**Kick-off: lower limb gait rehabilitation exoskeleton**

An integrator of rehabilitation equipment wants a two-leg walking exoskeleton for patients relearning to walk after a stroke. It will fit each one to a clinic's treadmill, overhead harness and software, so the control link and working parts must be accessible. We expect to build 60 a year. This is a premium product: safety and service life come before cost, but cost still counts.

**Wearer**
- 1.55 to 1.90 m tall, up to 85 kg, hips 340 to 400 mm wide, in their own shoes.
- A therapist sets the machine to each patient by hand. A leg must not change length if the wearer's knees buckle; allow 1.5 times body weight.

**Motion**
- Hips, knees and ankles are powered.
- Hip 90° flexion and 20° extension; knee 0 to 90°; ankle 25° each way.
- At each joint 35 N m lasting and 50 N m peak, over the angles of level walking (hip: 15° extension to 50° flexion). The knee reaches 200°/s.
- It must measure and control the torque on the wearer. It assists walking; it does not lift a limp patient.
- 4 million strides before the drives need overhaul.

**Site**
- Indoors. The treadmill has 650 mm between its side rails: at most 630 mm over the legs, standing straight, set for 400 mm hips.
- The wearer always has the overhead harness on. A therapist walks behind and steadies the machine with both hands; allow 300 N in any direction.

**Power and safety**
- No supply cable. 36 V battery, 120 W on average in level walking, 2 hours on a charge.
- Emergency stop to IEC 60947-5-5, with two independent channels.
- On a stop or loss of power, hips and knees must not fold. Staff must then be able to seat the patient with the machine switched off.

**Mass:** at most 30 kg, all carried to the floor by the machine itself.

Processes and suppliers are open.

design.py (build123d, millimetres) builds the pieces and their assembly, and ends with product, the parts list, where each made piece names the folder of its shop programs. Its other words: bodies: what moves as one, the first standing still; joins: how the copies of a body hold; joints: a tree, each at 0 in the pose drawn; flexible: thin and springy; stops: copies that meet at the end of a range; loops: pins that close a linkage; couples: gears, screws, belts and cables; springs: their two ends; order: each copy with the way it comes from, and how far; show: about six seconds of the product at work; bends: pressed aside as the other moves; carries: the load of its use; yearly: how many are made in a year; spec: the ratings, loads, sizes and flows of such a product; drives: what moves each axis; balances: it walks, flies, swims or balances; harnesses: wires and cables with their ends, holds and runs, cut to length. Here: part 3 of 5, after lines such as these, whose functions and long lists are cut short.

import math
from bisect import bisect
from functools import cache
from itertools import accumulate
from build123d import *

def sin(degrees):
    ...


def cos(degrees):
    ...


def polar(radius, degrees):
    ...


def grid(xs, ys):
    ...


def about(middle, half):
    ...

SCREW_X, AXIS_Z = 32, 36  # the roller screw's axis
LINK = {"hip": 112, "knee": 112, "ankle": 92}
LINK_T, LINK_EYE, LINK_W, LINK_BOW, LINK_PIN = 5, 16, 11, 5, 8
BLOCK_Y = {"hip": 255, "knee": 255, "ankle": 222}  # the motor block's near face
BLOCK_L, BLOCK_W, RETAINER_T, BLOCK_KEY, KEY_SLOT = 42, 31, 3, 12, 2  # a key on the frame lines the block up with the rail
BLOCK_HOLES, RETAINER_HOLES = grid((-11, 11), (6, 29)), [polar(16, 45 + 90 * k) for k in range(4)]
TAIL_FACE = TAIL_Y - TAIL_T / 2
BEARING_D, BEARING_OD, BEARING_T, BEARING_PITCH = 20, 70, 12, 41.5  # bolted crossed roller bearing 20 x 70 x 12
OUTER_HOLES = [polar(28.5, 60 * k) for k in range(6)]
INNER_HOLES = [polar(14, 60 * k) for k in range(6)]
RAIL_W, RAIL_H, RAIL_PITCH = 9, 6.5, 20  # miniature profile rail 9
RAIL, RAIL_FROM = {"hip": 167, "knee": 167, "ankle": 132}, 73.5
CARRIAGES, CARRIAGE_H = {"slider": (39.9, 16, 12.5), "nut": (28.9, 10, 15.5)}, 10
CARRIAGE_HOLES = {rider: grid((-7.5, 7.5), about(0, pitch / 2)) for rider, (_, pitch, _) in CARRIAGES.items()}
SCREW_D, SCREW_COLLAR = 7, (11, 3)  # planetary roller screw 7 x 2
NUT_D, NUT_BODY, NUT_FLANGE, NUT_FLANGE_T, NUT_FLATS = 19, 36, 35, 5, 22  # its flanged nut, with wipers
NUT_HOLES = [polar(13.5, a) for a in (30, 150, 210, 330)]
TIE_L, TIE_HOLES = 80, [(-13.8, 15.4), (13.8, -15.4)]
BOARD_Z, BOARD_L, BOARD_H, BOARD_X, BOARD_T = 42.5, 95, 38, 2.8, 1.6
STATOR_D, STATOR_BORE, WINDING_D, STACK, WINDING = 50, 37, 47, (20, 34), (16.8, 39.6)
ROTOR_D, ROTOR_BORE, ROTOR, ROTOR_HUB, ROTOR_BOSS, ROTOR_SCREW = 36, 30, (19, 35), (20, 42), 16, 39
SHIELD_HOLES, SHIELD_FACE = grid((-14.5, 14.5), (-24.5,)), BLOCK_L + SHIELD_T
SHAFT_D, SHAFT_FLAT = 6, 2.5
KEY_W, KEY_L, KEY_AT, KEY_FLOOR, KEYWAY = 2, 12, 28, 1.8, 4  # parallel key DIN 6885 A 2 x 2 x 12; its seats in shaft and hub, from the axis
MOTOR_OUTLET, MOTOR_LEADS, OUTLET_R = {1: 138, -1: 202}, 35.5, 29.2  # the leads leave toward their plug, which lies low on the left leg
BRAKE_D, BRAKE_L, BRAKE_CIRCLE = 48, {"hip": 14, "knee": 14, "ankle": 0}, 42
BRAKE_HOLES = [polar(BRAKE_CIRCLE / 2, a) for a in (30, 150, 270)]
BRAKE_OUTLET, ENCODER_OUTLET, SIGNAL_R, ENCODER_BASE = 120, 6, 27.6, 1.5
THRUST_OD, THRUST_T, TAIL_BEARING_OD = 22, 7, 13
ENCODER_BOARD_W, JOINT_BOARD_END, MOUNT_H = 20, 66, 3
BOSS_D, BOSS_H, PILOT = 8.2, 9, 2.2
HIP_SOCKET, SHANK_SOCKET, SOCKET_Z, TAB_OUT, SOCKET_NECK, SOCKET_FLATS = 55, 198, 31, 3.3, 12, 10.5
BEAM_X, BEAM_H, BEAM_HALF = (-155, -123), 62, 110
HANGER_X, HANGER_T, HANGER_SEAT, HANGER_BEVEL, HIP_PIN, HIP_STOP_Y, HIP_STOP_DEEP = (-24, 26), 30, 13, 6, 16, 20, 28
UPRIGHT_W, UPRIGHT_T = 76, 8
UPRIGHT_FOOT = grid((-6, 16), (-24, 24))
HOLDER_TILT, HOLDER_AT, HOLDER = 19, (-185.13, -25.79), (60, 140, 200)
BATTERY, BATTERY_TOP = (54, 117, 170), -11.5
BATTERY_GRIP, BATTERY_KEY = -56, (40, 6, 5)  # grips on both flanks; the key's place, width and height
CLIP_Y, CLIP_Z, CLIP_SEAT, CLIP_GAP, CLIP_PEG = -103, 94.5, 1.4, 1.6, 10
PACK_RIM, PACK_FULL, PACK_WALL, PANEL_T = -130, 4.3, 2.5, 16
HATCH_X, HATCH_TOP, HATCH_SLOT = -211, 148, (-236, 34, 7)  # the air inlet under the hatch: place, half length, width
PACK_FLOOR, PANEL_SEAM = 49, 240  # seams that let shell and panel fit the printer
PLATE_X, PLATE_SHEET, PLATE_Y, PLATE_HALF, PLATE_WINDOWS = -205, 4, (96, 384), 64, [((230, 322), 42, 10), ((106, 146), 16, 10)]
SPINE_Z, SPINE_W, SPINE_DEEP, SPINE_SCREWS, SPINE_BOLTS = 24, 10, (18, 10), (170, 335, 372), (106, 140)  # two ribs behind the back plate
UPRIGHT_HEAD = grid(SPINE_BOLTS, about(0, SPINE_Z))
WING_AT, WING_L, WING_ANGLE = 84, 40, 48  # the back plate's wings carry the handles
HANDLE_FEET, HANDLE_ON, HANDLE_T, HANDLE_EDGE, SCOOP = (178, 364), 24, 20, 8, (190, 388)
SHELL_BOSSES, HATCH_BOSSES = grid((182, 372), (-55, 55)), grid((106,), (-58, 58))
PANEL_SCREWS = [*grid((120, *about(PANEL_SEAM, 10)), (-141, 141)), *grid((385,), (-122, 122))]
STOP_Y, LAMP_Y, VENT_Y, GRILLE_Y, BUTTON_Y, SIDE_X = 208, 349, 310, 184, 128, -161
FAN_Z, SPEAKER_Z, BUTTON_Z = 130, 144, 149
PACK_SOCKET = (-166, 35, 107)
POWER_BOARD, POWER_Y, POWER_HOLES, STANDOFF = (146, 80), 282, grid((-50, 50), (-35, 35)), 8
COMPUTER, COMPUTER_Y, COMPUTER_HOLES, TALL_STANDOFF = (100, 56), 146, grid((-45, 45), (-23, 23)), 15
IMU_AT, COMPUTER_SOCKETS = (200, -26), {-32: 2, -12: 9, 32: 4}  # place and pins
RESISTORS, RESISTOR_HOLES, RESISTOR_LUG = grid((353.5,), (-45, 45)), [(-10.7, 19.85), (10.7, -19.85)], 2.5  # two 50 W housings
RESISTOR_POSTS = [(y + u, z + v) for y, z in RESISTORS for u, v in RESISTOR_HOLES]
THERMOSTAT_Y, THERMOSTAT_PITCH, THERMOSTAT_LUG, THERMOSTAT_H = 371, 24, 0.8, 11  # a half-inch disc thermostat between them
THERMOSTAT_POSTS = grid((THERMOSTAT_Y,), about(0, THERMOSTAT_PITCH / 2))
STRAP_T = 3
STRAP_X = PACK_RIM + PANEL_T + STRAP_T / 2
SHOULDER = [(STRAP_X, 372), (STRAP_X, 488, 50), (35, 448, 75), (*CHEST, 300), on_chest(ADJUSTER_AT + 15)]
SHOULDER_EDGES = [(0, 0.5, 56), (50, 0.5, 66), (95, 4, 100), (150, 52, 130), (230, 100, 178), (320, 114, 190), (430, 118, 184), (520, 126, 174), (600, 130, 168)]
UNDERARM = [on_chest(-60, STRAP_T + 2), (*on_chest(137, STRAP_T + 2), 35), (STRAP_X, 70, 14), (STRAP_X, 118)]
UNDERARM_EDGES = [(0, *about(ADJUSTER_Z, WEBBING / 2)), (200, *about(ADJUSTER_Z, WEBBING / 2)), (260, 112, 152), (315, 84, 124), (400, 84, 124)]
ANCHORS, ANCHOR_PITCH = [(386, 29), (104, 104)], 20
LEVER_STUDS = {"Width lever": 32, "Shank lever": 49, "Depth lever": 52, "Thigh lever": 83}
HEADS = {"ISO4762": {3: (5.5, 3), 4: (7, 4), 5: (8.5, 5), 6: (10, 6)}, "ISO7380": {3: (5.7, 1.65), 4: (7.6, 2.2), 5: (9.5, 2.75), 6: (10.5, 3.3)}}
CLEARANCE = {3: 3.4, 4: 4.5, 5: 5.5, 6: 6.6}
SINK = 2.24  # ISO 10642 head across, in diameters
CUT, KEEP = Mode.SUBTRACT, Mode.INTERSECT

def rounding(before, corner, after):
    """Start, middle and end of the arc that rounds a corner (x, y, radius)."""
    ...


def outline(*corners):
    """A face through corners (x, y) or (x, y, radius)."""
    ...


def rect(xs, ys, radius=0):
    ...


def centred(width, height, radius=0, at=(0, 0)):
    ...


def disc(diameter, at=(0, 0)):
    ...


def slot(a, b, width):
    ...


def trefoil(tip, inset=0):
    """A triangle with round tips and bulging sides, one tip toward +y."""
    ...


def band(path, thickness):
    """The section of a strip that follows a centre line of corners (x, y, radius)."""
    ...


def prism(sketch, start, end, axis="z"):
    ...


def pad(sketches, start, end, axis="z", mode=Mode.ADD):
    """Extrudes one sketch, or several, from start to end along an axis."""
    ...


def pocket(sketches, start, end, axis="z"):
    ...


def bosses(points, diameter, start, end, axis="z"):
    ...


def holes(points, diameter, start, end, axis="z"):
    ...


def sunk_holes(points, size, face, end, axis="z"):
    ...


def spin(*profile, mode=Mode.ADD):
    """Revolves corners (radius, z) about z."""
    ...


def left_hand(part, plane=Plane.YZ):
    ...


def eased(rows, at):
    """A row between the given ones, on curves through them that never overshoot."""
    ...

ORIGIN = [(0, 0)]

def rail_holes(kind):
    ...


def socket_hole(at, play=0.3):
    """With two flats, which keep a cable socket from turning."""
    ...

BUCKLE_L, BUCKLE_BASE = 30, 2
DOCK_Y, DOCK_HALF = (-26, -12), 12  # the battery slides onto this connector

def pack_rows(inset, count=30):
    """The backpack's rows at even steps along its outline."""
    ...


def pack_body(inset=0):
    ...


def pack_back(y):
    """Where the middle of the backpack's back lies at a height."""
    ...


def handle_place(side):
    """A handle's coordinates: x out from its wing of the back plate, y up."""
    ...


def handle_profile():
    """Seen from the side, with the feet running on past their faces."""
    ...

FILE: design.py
@cache
def make_handle():
    with BuildPart() as handle:
        pad(handle_profile(), -HANDLE_T / 2, HANDLE_T / 2)
        fillet(handle.edges().filter_by(Plane.XY), HANDLE_EDGE)
        split(bisect_by=Plane.YZ)
        holes(grid(HANDLE_FEET, (0,)), 6, 0, 17, "x")
    return handle.part


def scoop(side, grow=0):
    """The hollow for the fingers behind a handle."""
    solid = Solid.revolve(outline((0, SCOOP[0] - grow), (34 + grow, SCOOP[0] - grow, 33.9 + grow), (34 + grow, SCOOP[1] + grow, 33.9 + grow), (0, SCOOP[1] + grow)), 360, Axis.Y)
    return handle_place(side) * Pos(61, 273) * Rot(0, 0, 6) * Pos(0, -273) * solid


def hatch_room(grow):
    return prism(outline((-300, 0), (-100, 0), (-100, PACK_FLOOR + grow), (HATCH_X + grow, PACK_FLOOR + grow), (HATCH_X + grow, HATCH_TOP + grow, 18), (-300, HATCH_TOP + grow)), -200, 200)


def plate_bosses(points):
    """Posts from the back plate to the shell's back."""
    add([prism(disc(9, p), -300, PLATE_X, "x") & pack_body(PACK_WALL / 2) for p in points])
    holes(points, PILOT, PLATE_X - 13.5, PLATE_X, "x")


def stop_cap_sketch(inset=0):
    return Pos(STOP_Y, 0) * Rot(0, 0, -90) * trefoil(26, inset)


def lens_sketch(width):
    return slot((LAMP_Y - 11, 0), (LAMP_Y + 11, 0), width)


LENS_END = PLATE_X - 12
FAN_HOLES = grid(about(SIDE_X, 16), about(VENT_Y, 16))

def make_backpack_shell():
    with BuildPart() as pack:
        add(pack_body() - [scoop(1), scoop(-1)])
        add(pack_body(PACK_WALL) - [scoop(1, PACK_WALL), scoop(-1, PACK_WALL)], mode=CUT)
        inner = [prism(rect(about(y, 4.5), (z - math.copysign(4.5, z), 1.2 * z), 4), PACK_RIM - 12, PACK_RIM, "x") for y, z in PANEL_SCREWS]
        inner += [prism(centred(42, 46, 4, (SIDE_X, VENT_Y)), FAN_Z, 160), prism(centred(38, 42, 4, (SIDE_X, GRILLE_Y)), SPEAKER_Z, 160), *(prism(disc(26, (SIDE_X, BUTTON_Y)), side * (BUTTON_Z - 4), side * 160) for side in (1, -1))]
        add([seat & pack_body(PACK_WALL / 2) for seat in inner])  # seats of panel screws, fan, loudspeaker and buttons
        plate_bosses(SHELL_BOSSES)
        holes(PANEL_SCREWS, PILOT, PACK_RIM - 9, PACK_RIM, "x")
        add(hatch_room(0.3), mode=CUT)
        holes([(SIDE_X, VENT_Y)], 37, FAN_Z, FAN_Z + 9)
        holes(FAN_HOLES, PILOT, FAN_Z, FAN_Z + 6.5)
        pocket([slot((SIDE_X - 15, VENT_Y + 9 * k), (SIDE_X + 15, VENT_Y + 9 * k), 4) for k in range(-2, 3)], FAN_Z + 8, 160)
        pocket(centred(30.7, 34.7, 4.3, (SIDE_X, GRILLE_Y)), SPEAKER_Z + 4.5, 160)
        holes([(SIDE_X, GRILLE_Y)], 24, SPEAKER_Z, 160)
        for side in (1, -1):
            holes([(SIDE_X, BUTTON_Y)], 16.4, side * (BUTTON_Z - 5), side * 160)
            holes([(SIDE_X, BUTTON_Y)], 20, side * BUTTON_Z, side * 160)
        pocket(stop_cap_sketch(-0.6), -300, -250, "x")
        add(prism(lens_sketch(10), -300, LENS_END + 1.5, "x") & pack_body(PACK_WALL / 2))  # the lens's seat
        pocket(lens_sketch(6.6), -300, LENS_END, "x")
        pocket(lens_sketch(3.5), LENS_END, PLATE_X, "x")
        for side in (1, -1):
            add([handle_place(side) * prism(centred(size + 1, HANDLE_T + 1, HANDLE_EDGE, (foot + lift, 0)), 2, 66, "x") for foot, size, lift in zip(HANDLE_FEET, (40, 25), (4, -1.5))], mode=CUT)
    return pack.part


def make_backpack_hatch():
    x, y, z = PACK_SOCKET
    sockets = grid((x,), (-z, z))
    with BuildPart() as hatch:
        add(pack_body() - pack_body(PACK_WALL))
        add(hatch_room(-0.3), mode=KEEP)
        plate_bosses(HATCH_BOSSES)
        pocket(rect((BEAM_X[0] - UPRIGHT_T - 1, -100), about(0, UPRIGHT_W / 2 + 1), 2), 25, 45, "y")
        pocket(slot(*grid(HATCH_SLOT[:1], about(0, HATCH_SLOT[1])), HATCH_SLOT[2]), 25, 60, "y")
        bosses(sockets, 26, y, y + 13, "y")
        holes(sockets, 22.5, y + 3, PACK_FLOOR, "y")
        pocket([socket_hole(p) for p in sockets], y, y + 3, "y")
    return hatch.part


def panel_outline(x, inset):
    side = [(y, w) for y, w, _ in pack_rows(inset)]
    right, left = ([Vector(x, y, s * w) for y, w in side] for s in (1, -1))
    return Wire([Edge.make_spline(right), Edge.make_line(right[-1], left[-1]), Edge.make_spline(left[::-1]), Edge.make_line(left[0], right[0])])


ANCHOR_HOLES = [(y, side * z + k) for y, z in ANCHORS for side in (1, -1) for k in about(0, ANCHOR_PITCH / 2)]


@cache
def back_panel():
    front = PACK_RIM + PANEL_T
    with BuildPart() as panel:
        add(Solid.make_loft([panel_outline(PACK_RIM + x, inset) for x, inset in ((0, 0.3), (6, 0.6), (12, 2.6), (PANEL_T, 7))]))
        add(Solid.make_loft([panel_outline(PACK_RIM + x, inset) for x, inset in ((-1, 2.8), (6, 3.2), (10, 4.6), (PANEL_T - PACK_WALL, 8))]), mode=CUT)
        bosses(PANEL_SCREWS, 9, PACK_RIM, front - 2, "x")
        holes(PANEL_SCREWS, 3.2, PACK_RIM, front, "x")
        holes(PANEL_SCREWS, 6, PACK_RIM + 3, front, "x")
        bosses(ANCHOR_HOLES, 8, front - 9, front - 1, "x")
        holes(ANCHOR_HOLES, PILOT, front - 9, front, "x")
        pad([centred(2, 250, 0, (y, 0)) for y in about(PANEL_SEAM, 80)], front - 10, front - 1, "x")  # ribs
        pad(outline(*[(front - x, side * z) for side in (1, -1) for x, z in ((1, 120), (13, 120), (22, 60))[::side]]), ANCHORS[0][0] - 6, ANCHORS[0][0] - 3, "y")  # carries the shoulder straps' pull
    return panel.part


def panel_half(way):
    with BuildPart() as half:
        add(back_panel())
        split(bisect_by=Plane((0, PANEL_SEAM + way * 0.15, 0), z_dir=(0, way, 0)))
    return half.part


def make_upper_back_panel():
    return panel_half(1)


def make_lower_back_panel():
    return panel_half(-1)


UPRIGHT_X = (BEAM_X[0] - UPRIGHT_T / 2, PLATE_X + PLATE_SHEET + UPRIGHT_T / 2)
UPRIGHT = [(UPRIGHT_X[0], -21), (UPRIGHT_X[0], 52, 16), (UPRIGHT_X[1], 52 + UPRIGHT_X[0] - UPRIGHT_X[1], 16), (UPRIGHT_X[1], 152)]
PLATE_MID = PLATE_X + PLATE_SHEET / 2
WING_END = (PLATE_MID + WING_L * sin(WING_ANGLE), WING_AT + WING_L * cos(WING_ANGLE))
BACK_PLATE = [(WING_END[0], -WING_END[1]), (PLATE_MID, -WING_AT, 7), (PLATE_MID, WING_AT, 7), WING_END]
WINGS = [about(HANDLE_FEET[0], 30), (PLATE_Y[1] - 60, PLATE_Y[1])]
BOARD_POSTS = [(POWER_Y + v, u) for u, v in POWER_HOLES]
COMPUTER_POSTS = [(COMPUTER_Y + v, u) for u, v in COMPUTER_HOLES]
IMU_HOLES = grid(about(IMU_AT[0], 15), IMU_AT[1:])


def make_upright():
    with BuildPart() as upright:
        pad(band(UPRIGHT, UPRIGHT_T), -UPRIGHT_W / 2, UPRIGHT_W / 2)
        sunk_holes(UPRIGHT_FOOT, 6, BEAM_X[0] - UPRIGHT_T, BEAM_X[0], "x")
        holes(UPRIGHT_HEAD, 5, *about(UPRIGHT_X[1], UPRIGHT_T / 2), "x")
    return upright.part


def make_back_plate():
    faces = (PLATE_X, PLATE_X + PLATE_SHEET)
    with BuildPart() as plate:
        pad(rect(PLATE_Y, about(0, PLATE_HALF), 5), *faces, "x")
        for wing in WINGS:
            pad(band(BACK_PLATE, PLATE_SHEET), *wing, "y")
        add([handle_place(side) * prism(disc(CLEARANCE[6], (foot, 0)), -5, 1, "x") for side in (1, -1) for foot in HANDLE_FEET], mode=CUT)
        holes(UPRIGHT_HEAD, CLEARANCE[5], *faces, "x")
        holes(grid(SPINE_SCREWS, about(0, SPINE_Z)), CLEARANCE[4], *faces, "x")
        holes(SHELL_BOSSES + HATCH_BOSSES, CLEARANCE[3], *faces, "x")
        holes(BOARD_POSTS + COMPUTER_POSTS + IMU_HOLES + RESISTOR_POSTS + THERMOSTAT_POSTS, 3, *faces, "x")
        holes([(STOP_Y, 0)], 16.3, *faces, "x")
        holes([(LAMP_Y, 0)], 8.3, *faces, "x")
        pocket([rect(ys, about(0, half), radius) for ys, half, radius in PLATE_WINDOWS], *faces, "x")
    return plate.part


def make_spine_rib():
    (low, high), (deep, shallow) = PLATE_Y, SPINE_DEEP
    with BuildPart() as rib:
        pad(outline((0, low), (0, high), (-shallow, high, 3), (-shallow, SPINE_SCREWS[1] - 10), (-deep, SPINE_SCREWS[0] + 10), (-deep, low, 3)), -SPINE_W / 2, SPINE_W / 2)
        holes(grid(SPINE_BOLTS, (0,)), CLEARANCE[5], -deep, 0, "x")
        holes(grid(SPINE_SCREWS, (0,)), 4, -shallow, 0, "x")
    return rib.part


STOP_STEM = 30  # from the back plate to the end of the stop switch's plunger
STOP_STROKE, STOP_PROUD = 3, 4  # latched, the cap still stands proud of the shell


def make_stop_button_cap():
    face = pack_back(STOP_Y) - STOP_STROKE - STOP_PROUD
    with BuildPart() as cap:
        pad(stop_cap_sketch(), face, face + 13, "x")
        fillet(cap.edges().group_by(Axis.X)[0], 1.2)
        pocket(stop_cap_sketch(-1) - stop_cap_sketch(2), face + 2, face + 6, "x")  # fingers pull it out again by this rim
        pocket(stop_cap_sketch(4), face + 3, face + 13, "x")
        bosses([(STOP_Y, 0)], 14, face + 2, PLATE_X - STOP_STEM + 8, "x")
        holes([(STOP_Y, 0)], 8.4, PLATE_X - STOP_STEM, PLATE_X, "x")
    return cap.part


def make_indicator_lens():
    with BuildPart() as lens:
        pad(lens_sketch(6), -270, LENS_END, "x")
        pocket(outline((-280, LAMP_Y - 15), (pack_back(LAMP_Y - 15) - 0.8, LAMP_Y - 15), (pack_back(LAMP_Y + 15) - 0.8, LAMP_Y + 15), (-280, LAMP_Y + 15)), -5, 5)
    return lens.part


def make_speaker_grille():
    with BuildPart() as grille:
        pad(centred(30, 34, 4), 0, 2.5)
        pocket([slot((-11, 4 * k), (11, 4 * k), 1.6) for k in range(-3, 4)], 0, 2.5)
    return grille.part


def strap_line(path):
    arcs = [[Vector(*path[0])], *(rounding(*path[k - 1:k + 2]) for k in range(1, len(path) - 1)), [Vector(*path[-1])]]
    edges = [e for a, b in zip(arcs, arcs[1:]) for e in (Edge.make_line(a[-1], b[0]), *([Edge.make_three_point_arc(*b)] if len(b) == 3 else []))]
    return edges, [0, *accumulate(e.length for e in edges)]


def body_strap(path, rows):
    edges, run = strap_line(path)
    sections = []
    for k in range(121):
        s = (run[-1] + 4) * k / 120 - 2
        i = min(max(bisect(run, s) - 1, 0), len(edges) - 1)
        t = min(max((s - run[i]) / edges[i].length, 0), 1)
        way = edges[i] % t
        p, n = edges[i] @ t + way * (s - run[i] - t * edges[i].length), Vector(-way.Y, way.X) * 4
        inner, outer = (Vector(0, 0, z) for z in eased(rows, s))
        sections.append(Wire.make_polygon([p - n + inner, p + n + inner, p + n + outer, p - n + outer]))
    with BuildPart() as strap:
        pad(band(path, STRAP_T), -10, 220)
        add(Solid.make_loft(sections), mode=KEEP)
        holes([p for p in ANCHOR_HOLES if p[1] > 0], CLEARANCE[3], *about(STRAP_X, STRAP_T), "x")
    return strap.part


@cache
def make_right_shoulder_strap():
    return body_strap(SHOULDER, SHOULDER_EDGES)


@cache
def make_right_underarm_strap():
    return body_strap(UNDERARM, UNDERARM_EDGES)


def make_left_underarm_strap():
    return left_hand(make_right_underarm_strap())


def make_left_shoulder_strap():
    return left_hand(make_right_shoulder_strap())


def make_strap_anchor():
    with BuildPart() as anchor:
        pad(centred(38, 14, 4), 0, 3)
        holes(grid(about(0, ANCHOR_PITCH / 2), (0,)), 3.2, 0, 3)
    return anchor.part


# ---------------------------------------------------------------- bought parts
def hexagon(flats):
    return outline(*[polar(flats / 2 / cos(30), 60 * k) for k in range(6)])


@cache
def screw(standard):
    kind, size = standard.split()
    d, length = (float(v) for v in size.lstrip("M").split("x"))
    r = d / 2
    with BuildPart() as part:
        if kind == "TAPPING":
            spin((0, -length), (0.3, -length), (r, 2.3 - length), (r, 0), (2.75, 0), (2.75, 1.4), (1.8, 2.4), (0, 2.4))
            pocket([centred(2.8, 0.7), centred(0.7, 2.8)], 1.1, 2.4)
        else:
            shank = [(0, -length), (r, -length)]
            if kind == "ISO10642":
                top, head = 0, [(r, r - SINK * r), (SINK * r, 0)]
            else:
                across, top = HEADS[kind][d]
                head = [(r, 0), (across / 2, 0), *([(across / 2, top)] if kind == "ISO4762" else [(across / 2, 0.25 * top), (0.25 * across, top)])]
            spin(*shank, *head, (0, top))
            pocket(hexagon(0.8 * d if kind == "ISO4762" else 0.62 * d), top - 0.4 * d, top)
    return part.part


def shoulder_screw(shoulder, length, thread, thread_length, head, head_height):
    with BuildPart() as part:
        spin((0, -length - thread_length), (thread / 2 - 0.5, -length - thread_length), (thread / 2, 0.5 - length - thread_length), (thread / 2, -length), (shoulder / 2 - 0.02, -length), (shoulder / 2 - 0.02, 0), (head / 2, 0), (head / 2, head_height), (0, head_height))
        pocket(hexagon(shoulder / 2), 0.2 * head_height, head_height)
    return part.part


LINK_SCREW, TIE_BOLT, KEEPER, HIP_BOLT = (LINK_PIN, 5.2, 6, 6, 11, 2.5), (5, TIE_L, 4, 6.5, 8, 3.5), (6, 12.1, 5, 8, 16, 3), (HIP_PIN, 60, 12, 18, 24, 11)
CLIP_SCREW, INDEX_STOP = (4, CLIP_SEAT + CLIP_GAP, 3, 4.5, 9, 1.5), (4, 8, 3, 4.5, 9, 1.5)


def panel_nut(thread, flats, height):
    with BuildPart() as nut:
        pad(hexagon(flats), 0, height)
        holes(ORIGIN, thread, 0, height)
    return nut.part


def make_joint_bearing_outer():
    p, v, c = BEARING_PITCH / 2 + 0.05, 3.4, BEARING_T / 2
    with BuildPart() as ring:
        spin((p + 0.2, 0), (BEARING_OD / 2 - 0.6, 0), (BEARING_OD / 2, 0.6), (BEARING_OD / 2, BEARING_T), (p + 0.2, BEARING_T), (p + 0.2, c + v - 0.2), (p + v, c), (p + 0.2, c - v + 0.2))
        holes(OUTER_HOLES, CLEARANCE[3], 0, BEARING_T)
        holes(OUTER_HOLES, 6.5, BEARING_T - 3.3, BEARING_T)
    return ring.part


def make_joint_bearing_inner():
    p, v, c = BEARING_PITCH / 2, 3.4, BEARING_T / 2
    with BuildPart() as ring:
        spin((BEARING_D / 2, 0), (p - 0.25, 0), (p - 0.25, c - v - 0.25), (p + v, c), (p - 0.25, c + v + 0.25), (p - 0.25, BEARING_T), (BEARING_D / 2 + 0.6, BEARING_T), (BEARING_D / 2, BEARING_T - 0.6))
        holes(INNER_HOLES, 3, 0, BEARING_T)
    return ring.part


def ball_bearing_ring(bore, outside, width, inner):
    p, c, v = bore / 2 + 0.16 * (outside - bore), width / 2, 0.15 * (outside - bore)
    gap, seat = (0, bore / 2) if inner else (0.05, outside / 2)
    with BuildPart() as ring:
        spin((seat, 0), (p + gap, 0), (p + gap, c - v), (p + gap + v, c), (p + gap, c + v), (p + gap, width), (seat, width))
    return ring.part


JOURNAL, TAIL_BEARING_T, TAIL_FLOAT = 19.8, 5, 1  # the screw's tail slides this far each way in its bearing, between shoulder and clip
CLIP_GROOVE = (4.95, 0.75)  # for a clip DIN 6799 5


def thread_length(kind):
    return BLOCK_Y[kind] - TAIL_FACE - TAIL_BEARING_T - TAIL_FLOAT


def roller_screw(kind):
    end, drive_end, r, (collar, collar_l) = thread_length(kind), SHIELD_FACE + BRAKE_L[kind] + 5, SHAFT_D / 2, SCREW_COLLAR
    groove = end + TAIL_BEARING_T + 2 * TAIL_FLOAT
    with BuildPart() as part:
        spin((0, -drive_end), (r - 0.5, -drive_end), (r, 0.5 - drive_end), (r, -JOURNAL), (4, -JOURNAL), (4, 0), (collar / 2, 0), (collar / 2, collar_l), (SCREW_D / 2, collar_l), (SCREW_D / 2, end), (r, end),
             (r, groove + 1.6), (r - 0.5, groove + 2.1), (0, groove + 2.1))
        for start in (groove, -ROTOR_HUB[1] - CLIP_GROOVE[1]):
            pocket(disc(2 * SHAFT_D) - disc(CLIP_GROOVE[0]), start, start + CLIP_GROOVE[1])
        pocket(rect((SHAFT_FLAT, 4), (-4, 4)), -drive_end, -ROTOR[1])  # the flat for set screw, brake and encoder
        pocket(key_sketch((0, -KEY_AT)), KEY_FLOOR, r, "x")
    return part.part


def key_sketch(at=(0, 0)):
    return centred(KEY_W, KEY_L, KEY_W / 2, at)


def make_rotor_key():
    with BuildPart() as key:
        pad(key_sketch(), 0, KEY_W)
    return key.part


def make_roller_nut():
    bore = SCREW_D / 2 + 0.05
    with BuildPart() as nut:
        spin((bore, -NUT_FLANGE_T), (NUT_FLANGE / 2, -NUT_FLANGE_T), (NUT_FLANGE / 2, 0), (NUT_D / 2, 0), (NUT_D / 2, NUT_BODY - 0.8), (NUT_D / 2 - 0.8, NUT_BODY), (bore, NUT_BODY))
        pad(centred(2 * NUT_FLANGE, NUT_FLATS), -NUT_FLANGE_T, NUT_BODY, mode=KEEP)
        holes(NUT_HOLES, 4.5, -NUT_FLANGE_T, 0)
    return nut.part


def make_e_clip():
    with BuildPart() as clip:
        bosses(ORIGIN, 11, 0, 0.7)
        pocket([disc(5), rect((0, 8), (-2.05, 2.05))], 0, 0.7)
    return clip.part


def make_lock_nut():
    with BuildPart() as nut:
        bosses(ORIGIN, 12, 0, 1)
        pad(hexagon(13), 1, 6)
        holes(ORIGIN, 8, 0, 6)
    return nut.part


def rail_section(play):
    w, n, h = RAIL_W / 2 + play, 3.7 + play, RAIL_H
    side = [(w, -play), (w, 0.45 * h), (n, 0.58 * h), (n, 0.68 * h), (w, 0.8 * h), (w, h + play)]
    return outline(*side, *[(-x, z) for x, z in side[::-1]])


def rail(kind):
    points = grid((0,), rail_holes(kind))
    with BuildPart() as part:
        pad(rail_section(0), 0, RAIL[kind], "y")
        holes(points, 3.5, 0, RAIL_H)
        holes(points, 6, RAIL_H - 3.5, RAIL_H)
    return part.part


@cache
def carriage(rider):
    length = CARRIAGES[rider][0]
    with BuildPart() as part:
        pad(centred(20, length - 10), 2, CARRIAGE_H)
        pad(centred(19.4, length), 2, CARRIAGE_H - 0.4)
        pocket(rail_section(0.04), -length, length, "y")
        holes(CARRIAGE_HOLES[rider], 3, CARRIAGE_H - 3.2, CARRIAGE_H)
    return part.part


def make_motor_stator():
    with BuildPart() as stator:
        bosses(ORIGIN, STATOR_D - 0.04, *STACK)
        bosses(ORIGIN, WINDING_D, *WINDING)
        pad(slot((WINDING_D / 2 - 1, 0), (OUTLET_R, 0), 5), MOTOR_LEADS, WINDING[1])  # the sleeve in which the leads leave
        holes(ORIGIN, STATOR_BORE, *WINDING)
    return stator.part


def make_motor_rotor():
    with BuildPart() as rotor:
        pad(disc(ROTOR_D) - disc(ROTOR_BORE), *ROTOR)
    return rotor.part


def flatted_bore():
    return disc(SHAFT_D + 0.04) & rect((-SHAFT_D, SHAFT_FLAT + 0.02), (-SHAFT_D, SHAFT_D))


def make_brake():
    length = BRAKE_L["knee"]
    with BuildPart() as brake:
        pad(disc(BRAKE_D) - disc(15), 0, length)
        holes(ORIGIN, 35, 1.9, 4.1)
        holes(BRAKE_HOLES, CLEARANCE[3], 0, length)
        pad(slot((BRAKE_D / 2 - 1, 0), (SIGNAL_R, 0), 2.6), length / 2, length / 2 + 3)  # the leads' sleeve
    return brake.part


def make_brake_disc():
    with BuildPart() as rotor:
        bosses(ORIGIN, 34, 2, 4)
        bosses(ORIGIN, 12, 1, 9)
        pocket(flatted_bore(), 0, 9)
    return rotor.part


def make_motor_encoder():
    with BuildPart() as encoder:
        bosses(ORIGIN, BRAKE_D, 0, ENCODER_BASE)
        bosses(ORIGIN, 33, 0, 14)
        pad(slot(polar(15, ENCODER_OUTLET), polar(SIGNAL_R, ENCODER_OUTLET), 2.6), 0, 3)  # the leads' sleeve
        holes(ORIGIN, 13, 0, 8.5)
        holes(BRAKE_HOLES, 3.2, 0, ENCODER_BASE)
    return encoder.part


def make_motor_encoder_hub():
    with BuildPart() as hub:
        bosses(ORIGIN, 10, 0.5, 7.5)
        pocket(flatted_bore(), 0, 5)
    return hub.part


def set_screw(size, length):
    with BuildPart() as part:
        bosses(ORIGIN, size, -length, 0)
        pocket(hexagon(size / 2), -size / 2, 0)
    return part.part


def make_board_nut():
    with BuildPart() as nut:
        pad(hexagon(5.5), 0, 2.4)
        bosses(ORIGIN, 5, 2.4, 4)
        holes(ORIGIN, 3, 0, 4)
    return nut.part


def puck(diameter, height):
    with BuildPart() as part:
        bosses(ORIGIN, diameter, 0, height)
    return part.part


def insert(thread, length):
    with BuildPart() as part:
        pad(disc(thread + 1) - disc(thread), -length, 0)
    return part.part


def make_hip_bush():
    with BuildPart() as bush:
        spin((HIP_PIN / 2, -11), (HIP_PIN / 2 + 1, -11), (HIP_PIN / 2 + 1, 0), (12, 0), (12, 1), (HIP_PIN / 2, 1))
    return bush.part


LEVER_SLEEVES = {"Shank lever": 7.5, "Thigh lever": 17.5}
LEVER_WASHER, LEVER_PIVOT, LEVER_BARREL, LEVER_OPEN = 2, 10.7, 7, 180  # the pivot lies off the cam's middle by half the lift
LEVER_HANDLE = [(-7.5, LEVER_WASHER, 7.4), (7.5, LEVER_WASHER, 6), (7.5, 12, 3), (40, 12.5, 60), (60, 8, 1), (61, 11, 1), (40, 16.5, 60), (-7.5, 17, 7.4)]


def cam_lever(name):
    """Closed; its thrust washer bears on the work."""
    with BuildPart() as lever:
        bosses(ORIGIN, 5, -LEVER_STUDS[name], 0)
        bosses(ORIGIN, 14, 0, 2.5)
        pad(outline(*LEVER_HANDLE), -6.5, 6.5, "y")
        for side in (1, -1):
            holes([(0, 9.5)], 5, side * 5.5, side * 6.5, "y")
    return lever.part


def lever_handle():
    """The cam lever of a length lock has three parts: the forked cam turns on the stud's barrel, and bears on the sleeve's washer."""
    with BuildPart() as handle:
        pad(outline(*LEVER_HANDLE), -6.5, 6.5, "y")
        pocket(rect((-8, 2.5), about(0, 2.6)), 0, 18)
        holes([(0, LEVER_PIVOT)], LEVER_BARREL + 0.1, -6.5, 6.5, "y")
    return handle.part


def lever_stud(name):
    with BuildPart() as stud:
        bosses(ORIGIN, 5, -LEVER_STUDS[name], LEVER_PIVOT)
        bosses([(0, LEVER_PIVOT)], LEVER_BARREL, -5.5, 5.5, "y")
    return stud.part


def lever_sleeve(name):
    with BuildPart() as sleeve:
        spin((2.6, -LEVER_SLEEVES[name]), (5, -LEVER_SLEEVES[name]), (5, 0), (7, 0), (7, LEVER_WASHER), (2.6, LEVER_WASHER))
    return sleeve.part


# Push-pull connectors with 8 contacts on both ends of the four outer cables; z = 0 is the outside of the wall.
SOCKET_PROUD, SOCKET_BACK, SOCKET_WALL, PLUG_NOSE, PLUG_GRIP = 8, 6.5, 3, 8, 13
PLUG_L, ELBOW_Z, ELBOW_L, ELBOW_TILT = 24, 13.5, 14, 18


def make_cable_socket():
    with BuildPart() as body:
        spin((0, -SOCKET_BACK), (5.5, -SOCKET_BACK), (5.5, -SOCKET_WALL - 1.5), (8, -SOCKET_WALL - 1.5), (8, -SOCKET_WALL), (0, -SOCKET_WALL))
        pad(socket_hole((0, 0), 0), -SOCKET_WALL, SOCKET_PROUD)
        holes(ORIGIN, PLUG_NOSE + 0.06, -2, SOCKET_PROUD)
        holes(ORIGIN, PLUG_NOSE + 1, 2.8, 5.1)  # the latches' groove
    return body.part


def make_socket_nut():
    with BuildPart() as nut:
        spin((SOCKET_NECK / 2, 0), (8.5, 0), (8.5, SOCKET_PROUD - 0.5, 1.5), (SOCKET_NECK / 2, SOCKET_PROUD - 0.5))
        pad(centred(15, 20), 0, SOCKET_PROUD, mode=KEEP)
    return nut.part


def plug_nose():
    r = PLUG_NOSE / 2
    spin((0, -1.5), (r - 0.4, -1.5), (r, -1.1), (r, 3), (r + 0.4, 5), (r, 5), (r, SOCKET_PROUD), (0, SOCKET_PROUD))


def make_cable_plug():
    with BuildPart() as body:
        spin((0, SOCKET_PROUD), (PLUG_GRIP / 2, SOCKET_PROUD), (PLUG_GRIP / 2, 17), (5.5, 18), (4.8, PLUG_L), (0, PLUG_L))
        plug_nose()
    return body.part


def make_angled_cable_plug():
    with BuildPart() as body:
        spin((0, SOCKET_PROUD), (PLUG_GRIP / 2, SOCKET_PROUD), (PLUG_GRIP / 2, ELBOW_Z + 7, 2), (0, ELBOW_Z + 7))
        add(Solid.make_cylinder(4.5, ELBOW_L, Plane((0, 0, ELBOW_Z), z_dir=(cos(ELBOW_TILT), 0, sin(ELBOW_TILT)))))
        plug_nose()
    return body.part


def make_battery():
    with BuildPart() as battery:
        pad(rect((BATTERY_TOP - BATTERY[1], BATTERY_TOP), about(0, BATTERY[2] / 2), 4), 0, BATTERY[0], "x")
        chamfer(battery.edges().group_by(Axis.X)[0], 1.5)
        pocket(dock_blades(), BATTERY[0] - 8, BATTERY[0], "x")
        pocket(centred(2 * BATTERY_KEY[2] + 1, BATTERY_KEY[1] + 3, 0, (BATTERY_TOP - BATTERY[1], BATTERY_KEY[0])), 0.6, BATTERY[0], "x")
        for side in (1, -1):  # ribbed grips
            pocket([rect((x, x + 2.5), about(BATTERY_GRIP, 13)) for x in (4, 8.5, 13)], side * BATTERY[2] / 2, side * (BATTERY[2] / 2 - 2))
    return battery.part


def dock_blades():
    return [centred(8, 1, 0, (sum(DOCK_Y) / 2, z)) for z in (-5, 5)]


def make_battery_dock():
    with BuildPart() as dock:
        pad(rect(DOCK_Y, about(0, DOCK_HALF)), BATTERY[0], HOLDER[0], "x")
        pad(dock_blades(), BATTERY[0] - 7, BATTERY[0], "x")
    return dock.part


def make_tie_mount():
    with BuildPart() as mount:
        pad(centred(8, 8, 1), 0, MOUNT_H)
        pocket(rect((-1.6, 1.6), (0.7, 2.1)), -4, 4, "y")
    return mount.part


def make_computer():
    with BuildPart() as computer:
        pad(centred(*COMPUTER, 3), 0, BOARD_T)
        pad(centred(36, 30), BOARD_T, 5)
        pad([centred(1.5, 30, 0, (4.3 * k, 0)) for k in range(-4, 5)], 5, 14)
        pad([centred(2 * pins + 2, 5, 0, (x, 22)) for x, pins in COMPUTER_SOCKETS.items()], BOARD_T, 7.6)
        holes(COMPUTER_HOLES, 3.2, 0, BOARD_T)
    return computer.part


def make_inertial_sensor():
    with BuildPart() as sensor:
        pad(centred(38, 22, 3), 0, 3)
        pad(centred(22, 22, 2), 3, 11)
        holes(grid((-15, 15), (0,)), 3.2, 0, 3)
    return sensor.part


def make_brake_resistor():
    with BuildPart() as resistor:
        pad(outline((-7.5, 0), (7.5, 0), (7.5, 16, 4), (-7.5, 16, 4)), -25, 25, "y")
        pad([slot((0, y), (x, y), 7) for x, y in RESISTOR_HOLES], 0, RESISTOR_LUG)
        holes(RESISTOR_HOLES, 3.2, 0, RESISTOR_LUG)
    return resistor.part


def make_thermostat():
    lugs = grid(about(0, THERMOSTAT_PITCH / 2), (0,))
    with BuildPart() as thermostat:
        spin((0, 0), (8.5, 0), (8.5, 4.5), (7.5, 4.5), (7.5, THERMOSTAT_H), (0, THERMOSTAT_H))
        pad(slot(*lugs, 8), 0, THERMOSTAT_LUG)
        holes(lugs, CLEARANCE[3], 0, THERMOSTAT_LUG)
    return thermostat.part


def make_fan():
    with BuildPart() as fan:
        pad(centred(40, 40, 4), 0, 10)
        pocket(disc(37.4) - disc(21), 0, 10)
        pad([slot(polar(9, 51.4 * k), polar(18.9, 51.4 * k + 25), 1.2) for k in range(7)], 1, 9)
        holes(grid((-16, 16), (-16, 16)), 3.5, 0, 10)
    return fan.part


def make_stop_switch():
    with BuildPart() as switch:
        spin((0, -26), (12, -26), (12, 0), (8, 0), (8, 12), (4.05, 12), (4.05, 4), (6.05, 4), (6.05, -2), (0, -2))
    return switch.part


def make_stop_plunger():
    with BuildPart() as plunger:
        spin((0, 1), (6, 1), (6, 4), (4, 4), (4, STOP_STEM + PLATE_SHEET), (0, STOP_STEM + PLATE_SHEET))
    return plunger.part


def panel_button(height):
    with BuildPart() as button:
        spin((0, -20), (8, -20), (8, 0), (9.5, 0), (9.5, height, 0.55 * height), (0, height))
    return button.part


def make_indicator_lamp():
    with BuildPart() as lamp:
        spin((0, -14), (4, -14), (4, 0), (5, 0), (5, 6, 3), (0, 6))
    return lamp.part


def standoff(length):
    with BuildPart() as post:
        pad(hexagon(5.5), 0, length)
        bosses(ORIGIN, 3, -5, 0)
        holes(ORIGIN, 3, length - 6, length)
    return post.part


def buckle(width, webbing):
    """The strap runs between the base and the cam lever, which is drawn shut on it."""
    floor = BUCKLE_BASE + webbing
    with BuildPart() as part:
        pad(outline((-BUCKLE_L / 2, 0), (BUCKLE_L / 2, 0), (BUCKLE_L / 2, floor + 2, 1), (2, floor + 5, 10), (-BUCKLE_L / 2, floor + 3, 1)), -width / 2 - 3.5, width / 2 + 3.5, "y")
        pocket(centred(BUCKLE_L, width + 2), BUCKLE_BASE, floor)
        pad(centred(4, width + 2, 0, (8, 0)), floor - 0.4, floor)  # the cam's teeth
        pocket(centred(3, width + 2, 1, (-9, 0)), floor, floor + 6)
    return part.part


# ---------------------------------------------------------------- where each copy goes, in the order of assembly
X, Y, Z = (1, 0, 0), (0, 1, 0), (0, 0, 1)
BACK_X, BACK_Y, BACK_Z = (-1, 0, 0), (0, -1, 0), (0, 0, -1)
PLACES, BODIES = {}, {"pelvis": []}
JOINS, JOINTS, STOPS, LOOPS, COUPLES, SPRINGS, DRIVES, HARNESSES, BENDS = ([] for _ in range(9))


class Side:
    """Coordinates as drawn for the right side; on the left (hand -1) x is mirrored."""

    def __init__(self, place, hand):
        self.place, self.hand = place, hand

    def at(self, x=0, y=0, z=0, turn=0):
        return Side(self.place * Pos(self.hand * x, y, z) * Rot(0, 0, self.hand * turn), self.hand)

    def unmirrored(self):
        return Side(self.place, 1)

    def over(self, axis):
        """For a piece that is turned over about y or z on the left side."""
        return Side(self.place * (Rot(0, 0, 0) if self.hand > 0 else Rot(0, 180, 0) if axis == "y" else Rot(0, 0, 180)), 1)

    def point(self, x=0, y=0, z=0):
        return [round(v, 4) for v in self.at(x, y, z).place.position]

    def way(self, direction):
        return [round(v, 7) for v in (self.at(*direction).place.position - self.place.position).normalized()]

    def facing(self, point, up, across=None):
        """For a piece whose own z points along up, and its x along across."""
        return Plane(self.point(*point), x_dir=self.way(across or (Y if up[0] else X)), z_dir=self.way(up)).location


def copy_of(piece, place, body):
    PLACES.setdefault(piece, []).append(place.place if isinstance(place, Side) else place)
    name = f"{piece}-{len(PLACES[piece])}"
    BODIES.setdefault(body, []).append(name)
    return name


class Bench:
    """Steps of assembly; ways are given in the bench's coordinates."""

    def __init__(self, side, body, name=None):
        self.side, self.body, self.name, self.steps = side, body, name, []

    def step(self, names, way=None, travel=80, **more):
        if isinstance(way, list):
            more["path"] = [[b - a for a, b in zip(self.side.point(), self.side.point(*move))] for move in way]
        elif way:
            more.update({"from": self.side.way(way), "travel": travel})
        self.steps.append({"put": list(names), **more})
        return list(names)

    def put(self, piece, place, way=None, travel=80, body=None, join=None):
        name = self.step([copy_of(piece, place, body or self.body)], way, travel)[0]
        if join:
            JOINS.append([name, *join])
        return name

    def screws(self, piece, points, up, travel=40, body=None, side=None):
        side = side or self.side
        names = [copy_of(piece, side.facing(p, up), body or self.body) for p in points]
        self.steps.append({"put": names, "from": side.way(up), "travel": travel})
        return names

    def bring(self, other, way=None, travel=120, **more):
        self.steps.append({"group": other.name, "steps": other.steps})
        self.step(["@" + other.name], way, travel, **more)

    def on(self, side, body):
        """The same bench, seen in other coordinates."""
        other = Bench(side, body, self.name)
        other.steps = self.steps
        return other


def at_z(points, z):
    return [(*p, z) for p in points]


def at_y(points, y):
    return [(p[0], y, p[1]) for p in points]


def at_x(points, x):
    return [(x, *p) for p in points]


def joint(name, kind, on, moves, side, axis, limits=None, **more):
    JOINTS.append({"name": name, "type": kind, "on": on, "moves": moves, "at": side.point(), "axis": side.way(axis), **({"range": [round(v, 3) for v in limits]} if limits else {}), **more})

def coupler(name, piece, place, body, side):
    """A link with its two bushes."""
    bench = Bench(side, body, name)
    link = bench.put(piece, place.over("y"))
    for y in (0, LINK["ankle" if piece == "Short link" else "hip"]):
        bench.put("Link bush", place.at(0, y, -LINK_T / 2), Z, 15, join=(link, "press"))
    return bench


def radial(angle, radius=1, y=0):
    """About the roller screw's axis."""
    return (radius * cos(angle), y, radius * sin(angle))


def motor_unit(bench, tag, kind, block, rotor_body, spindle):
    """Thrust bearings, motor, brake and encoder, threaded onto the roller screw's end in turn."""
    body, shaft, flat = bench.body, block.unmirrored(), radial(MOTOR_OUTLET[1])
    case = Bench(block, body, tag + " motor block with bearings")
    parts = {"block": case.put("Motor block", block)}
    for y in (THRUST_T, 0):
        case.step([copy_of(f"Thrust bearing {ring} ring", block.facing((0, y, 0), Y), b) for ring, b in (("outer", body), ("inner", rotor_body))], BACK_Y, 30)
    case.put("Bearing retainer", block.facing((0, -RETAINER_T, 0), Y), BACK_Y, 20)
    case.screws("Retainer screw", at_y(RETAINER_HOLES, -RETAINER_T), BACK_Y)
    bench.bring(case, Y)
    bench.screws("Motor block screw", at_z(BLOCK_HOLES, -AXIS_Z), BACK_Z, side=block)
    bench.put("Lock nut", block.facing((0, 2 * THRUST_T, 0), Y), Y, body=rotor_body)

    spinning = bench.on(shaft, rotor_body)
    spinning.put("Rotor key", shaft.facing(radial(MOTOR_OUTLET[1], KEY_FLOOR, KEY_AT), flat, radial(MOTOR_OUTLET[1] + 90)), [radial(MOTOR_OUTLET[1], 6), (0, 60, 0)])
    runner = Bench(block, rotor_body, tag + " rotor on its hub")
    hub = runner.put("Rotor hub", shaft.facing((0, 0, 0), BACK_Y, flat))
    parts["rotor"] = runner.put("Motor rotor", shaft.facing((0, 0, 0), Y), BACK_Y, 30, join=(hub, "glue"))
    bench.bring(runner, Y)
    spinning.put("Screw clip", shaft.facing((0, ROTOR_HUB[1], 0), Y, flat), radial(MOTOR_OUTLET[1] + 180), 12, join=(spindle, "snap"))  # the hub lies between lock nut and clip
    bench.screws("Rotor set screw", [radial(MOTOR_OUTLET[1], SHAFT_FLAT + 5, ROTOR_SCREW)], flat, 40, rotor_body, shaft)  # takes up the bore's play; the key carries the torque
    parts["stator"] = bench.put("Motor stator", block.facing((0, 0, 0), Y, radial(MOTOR_OUTLET[block.hand])), Y, join=(parts["block"], "glue"))
    bench.put("End shield", block.at(y=BLOCK_L), Y)
    bench.screws("Motor screw", at_y(SHIELD_HOLES, SHIELD_FACE), Y, side=block)

    rear = parts["rear"] = Side(block.facing((0, SHIELD_FACE + BRAKE_L[kind], 0), Y, radial(BRAKE_OUTLET)), 1)
    if BRAKE_L[kind]:
        parts["brake"] = bench.step([copy_of("Brake", rear.at(z=-BRAKE_L[kind]), body), copy_of("Brake disc", shaft.facing((0, SHIELD_FACE, 0), Y, flat), rotor_body)], Y)[0]
    parts["encoder"], magnet = bench.step([copy_of("Motor encoder", rear, body), copy_of("Motor encoder hub", shaft.facing((0, SHIELD_FACE + BRAKE_L[kind], 0), Y, flat), rotor_body)], Y)
    JOINS.append([magnet, spindle, "glue"])
    bench.screws("Brake screw" if BRAKE_L[kind] else "Motor encoder screw", at_z(BRAKE_HOLES, ENCODER_BASE), Z, side=rear)
    return parts
